**Product**
A decorative desk globe, unlit: a ball with a printed world map that turns by hand on a slanted axis, in an open frame on its own foot.

**Who and why**
People furnishing a desk or bookshelf want an ornament that they can also spin. It sells as a low-priced gift.

**Goals**
- 30,000 a year.
- Works cost of €4 or less, unpacked.
- Gold-coloured frame and a black ground to the ball.

**Size and mass**
- Fits a shelf compartment: at most 220 × 220 mm in plan and 300 mm high.
- Ball at least 150 mm across, so that country names can be read.
- At most 500 g complete, to keep the parcel light.

**Use**
- The axis leans 40° or more from vertical, seen from the front.
- The ball turns right round, either way, under 0.3 N from a fingertip at its equator. It stays where it is left.
- The printed surface keeps 6 mm or more from the frame, so that it never scuffs.
- A hand pressing down on the ball with 50 N leaves no lasting bend.
- It stays upright on a 10° slope, whichever way it faces.
- Dry rooms, frequent handling.

**Must work with**
- A printed paper map from our print supplier, cut to the ball's size and pasted on by hand. No seam may show through it.
- Visible fasteners are standard metric items that fit an ordinary spanner.

**Maker**
- A housewares maker working in wire and plastics.
- Moulds open in a straight line; there is no budget for side cores.
- Final assembly is by hand, with simple fixtures.

**Design reasoning**

**What the brief comes down to**

The 50 N press is the governing load. The globe itself weighs under 5 N. The mass limit governs the ball, which has the largest surface, and the cost aim favours few tools and repeated pieces.

**Decisions**

1. **A 175 mm ball in a 200 mm hoop.** A 220 mm hoop with a 195 mm ball would fit the shelf, but adds about 50 g and brings the globe to about 494 g, which leaves almost no margin for scatter in the walls. At 200 mm it comes to about 441 g with its map. The hoop's 4.5 mm wire leaves 8 mm round a centred ball.

2. **A foot of two equal wire rings.** One ring lies flat. The other is welded on its rear point and rises at 34° to the front, where it carries the hoop. The alternative is a plate and post. A 125 mm steel plate 2 mm thick weighs 193 g against 140 g for both rings; with a 75 mm post of 5.5 mm rod the globe comes to about 508 g, and the plate needs a press tool. The rings are rolled like the hoop and are one part number, which serves the cost aim.

3. **The hoop leans back 25°.** This puts the ball's centre 6 mm behind the middle of the base. With an upright hoop, the 50 N press would act 98 mm ahead of the lower weld; now it acts 55 mm ahead. That weld is a bead 9 mm long and 4 mm across, with a section modulus of 9 × 4²/6 = 24 mm³. The stress is 50 × 55/24 = 115 MPa, where the upright hoop would give 205 MPa, close to the 235 MPa yield.

4. **Thicker wire below than above.** The stand is 5.5 mm wire and the hoop 4.5 mm. Stiffness goes with the fourth power of diameter, so the stand wire is 2.2 times as stiff, and its weight lies low.

5. **Two half hoops and two sleeves.** A closed hoop drilled for the axle fails: a 4.4 mm hole in 4.5 mm wire leaves almost nothing. So the hoop is split, and its ends are welded to the sides of two tubes, 7 mm outside and 13 mm long. They lie 46° round from the hoop's top and bottom, so the lower one is well away from the foot weld. With the backward lean, the axis stands at 49° in front view.

6. **A through axle clamped on a spacer.** Nuts tightened against the hoop alone would close it: the hoop gives about 1 mm under 30 N (0.149 PR³/EI). An M4 nut at 0.6 Nm pulls about 750 N (0.6/(0.2 × 0.004)). A steel tube, 5.5 mm outside and 182 mm long, therefore runs through the ball between the sleeves and takes the clamp. It buckles at about 1,760 N (π²EI/L²). The springy hoop follows the tube's length, so welding error can't pinch the ball.

7. **Plain bearings in two pole discs.** The discs' bores run dry on the spacer with 0.3 to 0.47 mm of clearance. The lower hub rests on the sleeve's end. Nominal end play is 1.3 mm. Ball bearings would cost more and bring nothing: the weight gives about 2.5 N of bearing load, so turning takes 2.5 × 0.3 × 3/87.5 = 0.03 N at the equator. The discs also cover the tips of the paper map.

8. **Two moulded PP shells, 2 mm thick.** Blow moulding would make the ball in one piece, but it can't form the accurate inner bosses that hold the bearings. A 3 mm wall adds about 80 g and breaks the mass limit. PP is light, cheap and slides well on steel. The price is that paste doesn't wet it, so the ball must be flame treated before papering.

9. **A spin-welded equator.** The south shell's tapered lip is 0.3 mm too large on diameter for the north shell's rebate. That excess melts as one shell spins on the other. A gap of 0.5 mm above the lip takes melt, and outside flash is scraped flush. The joint needs no screws or glue.

**Making, at 30,000 a year**

- Stand rings: mild steel wire, rolled shut and butt welded. Each seam lies at the rear point, where the rings are welded together.
- Half hoops: S355 wire, rolled to one radius and cut square.
- Sleeves: thick mild steel tube, sawn and tumbled, so that no burr is left on the thrust end.
- Frame: arc welded in a fixture with a rod through both sleeves, then brass plated and lacquered. Plating comes last because welding would burn it.
- Axle: mild steel wire, chamfered, with die-cut threads; zinc plated.
- Spacer: drawn mild steel tube, cut square; zinc plated.
- Shells and discs: black PP, straight-pull moulds. One disc serves both poles.
- Bought: two DIN 1587 M4 dome nuts, brass plated, and the paper map.

**Assembly**

1. Weld the half hoops to the sleeves, the sloping ring to the base, then the hoop to the sloping ring's high point. Clean and plate.
2. Spin weld the shells and scrape the seam. Flame treat, paste on the map and lacquer it.
3. Pass the spacer through the open 9 mm bosses on a pointed mandrel. Press a disc over each end.
4. Set the ball between the sleeves from the front. Push the axle through from the north.
5. Tighten the dome nuts against each other to 0.6 Nm. Check that the ball spins freely.

**Check against the brief**

| Target | Verdict |
|---|---|
| 220 × 220 × 300 mm | Met: 200 wide, 175 deep, 259 high |
| Ball 150 mm or more | Met: 175 mm |
| 500 g | Met: 429 g, plus about 12 g of map, paste and lacquer |
| Axis 40° or more | Met: 49° |
| Turns under 0.3 N, stays put | Turning met by calculation: 0.03 N. Staying put to be tested: uneven walls or paste could unbalance the ball |
| 6 mm from print to frame | Met: about 7 mm at the end of the play. The unprinted discs come closer |
| 50 N on the ball | To be tested: estimated 170 to 190 MPa in the hoop wire, against 355 MPa yield |
| Upright on 10° | Met: tips at 24° (centre of mass 120 mm up, 54 mm inside the rear contact) |
| Gold and black | Met: brass-plated frame, black ball |
| Dry rooms, frequent handling | To be tested: wear of the lacquer on frame and map |
| No visible seam | To be tested on papered samples |
| Standard fasteners | Met: M4, 7 mm spanner |
| Straight-pull moulds, hand assembly | Met: shells and disc have no undercut; ball, axle and nuts are fitted by hand |
| €4 | Not costed: materials, plating, bought parts, tools, machine time and hand time must be added up before release. Served by repeated parts, rolled wire, plain bearings and a joint without screws |

**Weak spots accepted**

- Spacer and ball lengths scatter by about 0.6 mm together, so some globes will have up to 1.9 mm of end play and knock slightly. None is clamped.
- A 50 N press on top of the hoop, not the ball, acts only 13 mm inside the rear contact. With the frame's flex it can about tip the globe backward. The brief asks only for a press on the ball. If the hoop must stand one too, the stand rings must grow.
- One weld joins hoop and foot. Its bead size must be held.
- Flame treatment is a step that the shop must add.

design.py (build123d, millimetres) builds the pieces and their assembly, and ends with product, the parts list, where each made piece names the folder of its shop programs. Its other words: bodies: what moves as one, the first standing still; joins: how the copies of a body hold; joints: a tree, each at 0 in the pose drawn; order: each copy with the way it comes from, and how far; show: about six seconds of the product at work; carries: the load of its use; yearly: how many are made in a year; spec: the ratings, loads, sizes and flows of such a product.

FILE: design.py
from math import asin, degrees, radians, tan

from build123d import *


# Stand: two equal rings, welded into a zigzag
STAND_D = 125
STAND_WIRE = 5.5
STAND_R = (STAND_D - STAND_WIRE) / 2
SLOPE = 34  # of the upper ring, which rises to the front

# Meridian: two half hoops between two sleeves
MERIDIAN_D = 200
MERIDIAN_WIRE = 4.5
MERIDIAN_R = (MERIDIAN_D - MERIDIAN_WIRE) / 2
LEAN = 25  # backward, to bring the ball over the base
TILT = 46  # of the polar axis, from the top of the meridian
SLEEVE_D = 7
SLEEVE_L = 13
SLEEVE_WALL = 1.3  # the tube's own bore clears the axle
SLEEVE_AT = 91  # inner end, from the centre
HOOP_START = degrees(asin(SLEEVE_D / (MERIDIAN_D - 2 * MERIDIAN_WIRE)))
HOOP_ARC = 180 - 2 * HOOP_START

# Axle and its dome nuts, DIN 1587 M4: they clamp both sleeves on the spacer tube
AXLE_D = 4
THREAD_L = 8
ENGAGED = 4.3  # the tips stay clear of the nuts' floors
AXLE_CHAMFER = 0.5  # leads into the spacer and the far sleeve
NUT_AT = SLEEVE_AT + SLEEVE_L
AXLE_L = 2 * (NUT_AT + ENGAGED)
NUT_FLATS, NUT_HEX_H, NUT_DOME_D, NUT_H = 7, 3.2, 6.6, 8
NUT_THREAD_L = 4.8

# Spacer: the ball turns on it; its length sets the end play, as the springy meridian gives way to it
SPACER_D, SPACER_WALL, SPACER_CHAMFER = 5.5, 0.6, 0.1
SPACER_L = 2 * SLEEVE_AT

# Ball: two shells, spin welded on a tapered lap at the equator; the printed paper map is left off
BALL_D = 175
BALL_R = BALL_D / 2
WALL = 2
DRAFT, BORE_DRAFT = 1, 0.5
POLE_Z = BALL_R - 0.8  # flat seat under the pole disc
BOSS_D, BOSS_BORE, BOSS_L = 12, 9, 8
ROOT_R = 0.6  # inside corners
LIP_T, LIP_H, LIP_TAPER, LIP_LEAD = 1.2, 3, 5, 0.3
LIP_R = BALL_R - WALL + LIP_T
SHEAR = 0.15  # the lip is so much too large a side, and this melts in the weld
FLASH_GAP = 0.5  # above the lip, takes the melt

# Pole disc: a dished cover for the pole; its stem is the bearing, its hub the thrust face
DISC_D, DISC_T, RIM_Z = 27, 2, 0.2
DISH = 0.7  # rise toward the hub; the hollow under it clears the shell's gate scar
HUB_D, HUB_FACE_D = 9, 8
NUB_D, NUB_AT, NUB_Z = 2, 6.5, 4.2
END_PLAY = 1.3
HUB_H = SLEEVE_AT - END_PLAY / 2 - POLE_Z
SEAT_D = 11
STEM_D, STEM_L = BOSS_BORE + 0.1, 6.5  # press fit, at the root of its draft
RIBS, RIB_R, RIB_H = 6, 0.8, 0.1  # straight crush ribs keep the stem tight in the widest boss
BEARING_D = SPACER_D + 0.3
LEAD_IN = 0.5

UP = (Align.CENTER, Align.CENTER, Align.MIN)
DOWN = (Align.CENTER, Align.CENTER, Align.MAX)


def make_stand_ring():
    with BuildPart() as ring:
        with BuildSketch(Plane.XZ), Locations((STAND_R, 0)):
            Circle(STAND_WIRE / 2)
        revolve(axis=Axis.Z)
    return ring.part


def make_meridian_half():
    with BuildPart() as hoop:
        with BuildSketch(Plane.XZ), Locations((MERIDIAN_R, 0)):
            Circle(MERIDIAN_WIRE / 2)
        revolve(axis=Axis.Z, revolution_arc=HOOP_ARC)
    return hoop.part


def make_sleeve():
    with BuildPart() as sleeve:
        with BuildSketch():
            Circle(SLEEVE_D / 2)
            Circle(SLEEVE_D / 2 - SLEEVE_WALL, mode=Mode.SUBTRACT)
        extrude(amount=SLEEVE_L)
    return sleeve.part


def make_spacer():
    with BuildPart() as spacer:
        Cylinder(SPACER_D / 2, SPACER_L)
        chamfer(spacer.edges().filter_by(GeomType.CIRCLE), SPACER_CHAMFER)
        Hole(SPACER_D / 2 - SPACER_WALL)
    return spacer.part


def make_axle():
    with BuildPart() as axle:
        Cylinder(AXLE_D / 2, AXLE_L)
        chamfer(axle.edges().filter_by(GeomType.CIRCLE), AXLE_CHAMFER)
    return axle.part


def dome(radius, flat):
    """Half a ball on its equator, with a flat at the pole."""
    with BuildPart() as half:
        with BuildSketch(Plane.XZ):
            Circle(radius)
            Rectangle(radius, flat, align=Align.MIN, mode=Mode.INTERSECT)
        revolve(axis=Axis.Z)
    return half.part


def plain_shell():
    """What both shells share: the wall, and the boss for the pole disc."""
    with BuildPart() as shell:
        add(dome(BALL_R, POLE_Z))
        add(dome(BALL_R - WALL, POLE_Z - WALL), mode=Mode.SUBTRACT)
        with BuildSketch(Plane.XY.offset(POLE_Z - BOSS_L)):
            Circle(BOSS_D / 2)
        extrude(amount=BOSS_L - WALL, taper=-DRAFT)
        ceiling = shell.edges().filter_by_position(Axis.Z, POLE_Z - WALL, POLE_Z - WALL)
        fillet(ceiling.filter_by(GeomType.CIRCLE).sort_by(SortBy.RADIUS)[0], ROOT_R)
        with Locations((0, 0, POLE_Z)):
            Hole(BOSS_BORE / 2)
    return shell.part


def make_north_shell():
    plain = plain_shell()
    with BuildPart() as shell:
        add(plain)
        with BuildSketch():  # rebate
            Circle(LIP_R - SHEAR)
        extrude(amount=LIP_H + FLASH_GAP, taper=LIP_TAPER, mode=Mode.SUBTRACT)
    return shell.part


def make_south_shell():
    plain, inner = plain_shell(), BALL_R - WALL
    tip = (LIP_R - LIP_H * tan(radians(LIP_TAPER)), -LIP_H)
    with BuildPart() as shell:
        add(plain)
        with BuildSketch(Plane.XZ) as lip:
            Polygon((inner, 0), (inner + LIP_H * tan(radians(DRAFT)), -LIP_H), tip, (LIP_R, 0), align=None)
            chamfer(lip.vertices().sort_by_distance(tip)[0], LIP_LEAD)
        revolve(axis=Axis.Z)
    return shell.part


def make_pole_disc():
    rim, seat, stem, bore = DISC_D / 2, SEAT_D / 2, STEM_D / 2, BEARING_D / 2
    slope, grip = tan(radians(BORE_DRAFT)), STEM_L - 2 * LEAD_IN
    throat = bore + (HUB_H + STEM_L - LEAD_IN) * slope
    hollow = (seat + 2 * DISH, RIM_Z + DISH)
    shoulder = (rim - DISC_T * tan(radians(DRAFT)), RIM_Z + DISC_T)
    hub_root = (HUB_D / 2, RIM_Z + DISC_T + DISH)
    with BuildPart() as rib:
        Cylinder(RIB_R, grip, align=DOWN)
        chamfer(rib.edges().sort_by(Axis.Z)[0], LEAD_IN)
    with BuildPart() as disc:
        with BuildSketch(Plane.XZ) as section:
            Polygon((bore, HUB_H), (throat, LEAD_IN - STEM_L), (bore + LEAD_IN, -STEM_L), (stem - LEAD_IN, -STEM_L),
                    (stem - grip * slope, -grip), (stem, 0), (seat, 0), hollow, (rim, RIM_Z), shoulder, hub_root,
                    (HUB_FACE_D / 2, HUB_H), align=None)
            for corner in (hollow, shoulder, hub_root):
                fillet(section.vertices().sort_by_distance(corner)[0], ROOT_R)
        revolve(axis=Axis.Z)
        with PolarLocations(stem + RIB_H - RIB_R, RIBS):
            add(rib)
        with BuildSketch(Plane.XY.offset(DISC_T)), Locations((NUB_AT, 0)):
            Circle(NUB_D / 2)
        extrude(amount=NUB_Z - DISC_T, taper=DRAFT)
        fillet(disc.edges().sort_by(Axis.Z)[-1], ROOT_R)
    return disc.part


def make_dome_nut():
    with BuildPart() as nut:
        with BuildSketch(Plane.XZ):
            Rectangle(NUT_FLATS * 0.6, NUT_HEX_H, align=Align.MIN)
            chamfer(vertices().group_by(Axis.X)[-1], NUT_FLATS * 0.1)
        revolve(axis=Axis.Z)
        with BuildSketch():
            RegularPolygon(NUT_FLATS / 2, 6, major_radius=False)
        extrude(amount=NUT_HEX_H, mode=Mode.INTERSECT)
        with BuildSketch(Plane.XZ):
            Rectangle(NUT_DOME_D / 2, NUT_H, align=Align.MIN)
            fillet(vertices().group_by(Axis.X)[-1].sort_by(Axis.Y)[-1], NUT_DOME_D / 2 - 0.1)
        revolve(axis=Axis.Z)
        Cylinder(AXLE_D / 2, NUT_THREAD_L, align=UP, mode=Mode.SUBTRACT)
    return nut.part


# Each ring lies on the one below at one point: the base's rear, then the sloping ring's front
BASE = Pos(0, 0, STAND_WIRE / 2)
HALF_SLOPE = Rot(-SLOPE / 2, 0, 0)
SLOPING = BASE * Pos(0, STAND_R, 0) * HALF_SLOPE * Pos(0, 0, STAND_WIRE) * HALF_SLOPE * Pos(0, -STAND_R, 0)
MERIDIAN = SLOPING * Pos(0, -STAND_R, 0) * Rot(SLOPE - LEAN, 0, 0) * Pos(0, 0, (STAND_WIRE + MERIDIAN_D) / 2)
POLAR = MERIDIAN * Rot(0, -TILT, 0)  # z points north
BALL = POLAR * Pos(0, 0, -END_PLAY / 2)  # it rests on the south sleeve
ENDS = [Rot(0, 0, 0), Rot(0, 180, 0)]
HOOP = Rot(90, 0, 0) * Rot(0, 0, 90 + HOOP_START)

if __name__ == "__main__":
    ring, hoop, sleeve = make_stand_ring(), make_meridian_half(), make_sleeve()
    disc, nut = make_pole_disc(), make_dome_nut()
    assembly = Compound(children=[
        BASE * Rot(0, 0, 90) * ring,  # Stand ring-1
        SLOPING * Rot(0, 0, 90) * ring,  # Stand ring-2
        *[POLAR * end * HOOP * hoop for end in ENDS],  # Meridian half
        *[POLAR * end * Pos(0, 0, SLEEVE_AT) * sleeve for end in ENDS],  # Sleeve
        POLAR * make_axle(),  # Axle-1
        POLAR * make_spacer(),  # Spacer-1
        *[POLAR * end * Pos(0, 0, NUT_AT) * nut for end in ENDS],  # Dome nut
        BALL * ENDS[0] * make_north_shell(),  # North shell-1
        BALL * ENDS[1] * make_south_shell(),  # South shell-1
        *[BALL * end * Pos(0, 0, POLE_Z) * disc for end in ENDS],  # Pole disc
    ])


def way(x, y, z):
    """A direction of the polar frame, in the product's frame."""
    return list((POLAR * Pos(x, y, z)).position - POLAR.position)


NORTH, SOUTH, FRONT = way(0, 0, 1), way(0, 0, -1), way(0, -1, 0)
BALL_TOP = list(BALL.position + (0, 0, BALL_R))
STEEL = {"material": "mild steel S235", "finish": "brass"}  # brass-toned plating under clear lacquer
PLASTIC = {"material": "PP", "finish": "glossy black plastic"}

product = {
    "name": "Desk globe",
    "yearly": 30000,
    "pieces": {
        "Stand ring": {"folder": "stand_ring", **STEEL},
        "Meridian half": {"folder": "meridian_half", **STEEL, "material": "structural steel S355"},  # drawn wire
        "Sleeve": {"folder": "sleeve", **STEEL},
        "Axle": {"folder": "axle", "material": "mild steel S235", "finish": "zinc steel"},
        "Spacer": {"folder": "spacer", "material": "mild steel S235", "finish": "zinc steel"},
        "North shell": {"folder": "north_shell", **PLASTIC},
        "South shell": {"folder": "south_shell", **PLASTIC},
        "Pole disc": {"folder": "pole_disc", **PLASTIC},
        "Dome nut": {"bought": "DIN1587 M4", "finish": "brass"},  # brass-plated steel
    },
    "bodies": {"frame": ["Stand ring-1"], "ball": ["North shell-1", "South shell-1", "Pole disc-1", "Pole disc-2"]},
    "joins": [
        # Arc welds with filler, laid in a fixture before plating; their beads are not drawn
        # The two beads of the stand are 9 long and filled from both sides to 4 across
        # Each stand ring is also butt welded to itself at its rear point
        ["Stand ring-2", "Stand ring-1", "weld"],
        ["Meridian half-1", "Stand ring-2", "weld"],
        *[[f"Meridian half-{h}", f"Sleeve-{s}", "weld"] for h in (1, 2) for s in (1, 2)],
        ["North shell-1", "South shell-1", "weld"],  # spin weld all round, scraped flush before the map goes on
        ["Pole disc-1", "North shell-1", "press"],
        ["Pole disc-2", "South shell-1", "press"],
    ],
    "joints": [{"name": "spin", "type": "hinge", "on": "frame", "moves": "ball", "at": list(BALL.position), "axis": NORTH}],
    "order": [
        {"put": ["Stand ring-1"]},
        {"put": ["Stand ring-2"], "from": [0, 0, 1], "travel": 30},
        {"group": "meridian", "steps": [
            {"put": ["Meridian half-1"]},
            {"put": ["Sleeve-1", "Sleeve-2"], "from": way(1, 0, 0), "travel": 20},
            {"put": ["Meridian half-2"], "from": way(1, 0, 0), "travel": 20}]},
        {"put": ["@meridian"], "from": [0, 0, 1], "travel": 30},
        # The sleeves are welded in line on a rod; the finished frame is plated
        {"group": "globe", "steps": [
            {"put": ["South shell-1"]},
            # Rubber-lined vacuum cups spin one shell on the other until the shoulders meet
            {"put": ["North shell-1"], "from": NORTH, "travel": 20},
            # The ball is flame treated to 40 mN/m, so that paste wets it, then papered and lacquered
            # The spacer goes through the open bosses on a pointed mandrel
            {"put": ["Spacer-1"], "from": NORTH, "travel": SPACER_L},
            {"put": ["Pole disc-1"], "from": NORTH, "travel": 20},
            {"put": ["Pole disc-2"], "from": SOUTH, "travel": 20}]},
        {"put": ["@globe"], "from": FRONT, "travel": MERIDIAN_D},
        {"put": ["Axle-1"], "from": NORTH, "travel": AXLE_L},
        # The nuts are tightened against each other to 0.6 Nm; the spacer bears it, and the ball stays free
        {"put": ["Dome nut-1"], "from": NORTH, "travel": 10},
        {"put": ["Dome nut-2"], "from": SOUTH, "travel": 10},
    ],
    "show": [{"move": {"spin": 720}, "seconds": 4}, {"move": {"spin": 360}, "seconds": 2}],
    "carries": [{"on": ["North shell-1"], "newtons": 10}],  # a hand that rests on the ball
    "spec": {"size": [MERIDIAN_D, None, 259], "grams": 429,
             "loads": [{"on": "North shell-1", "newtons": 50, "way": [0, 0, -1], "at": BALL_TOP}]},  # a hand presses
}
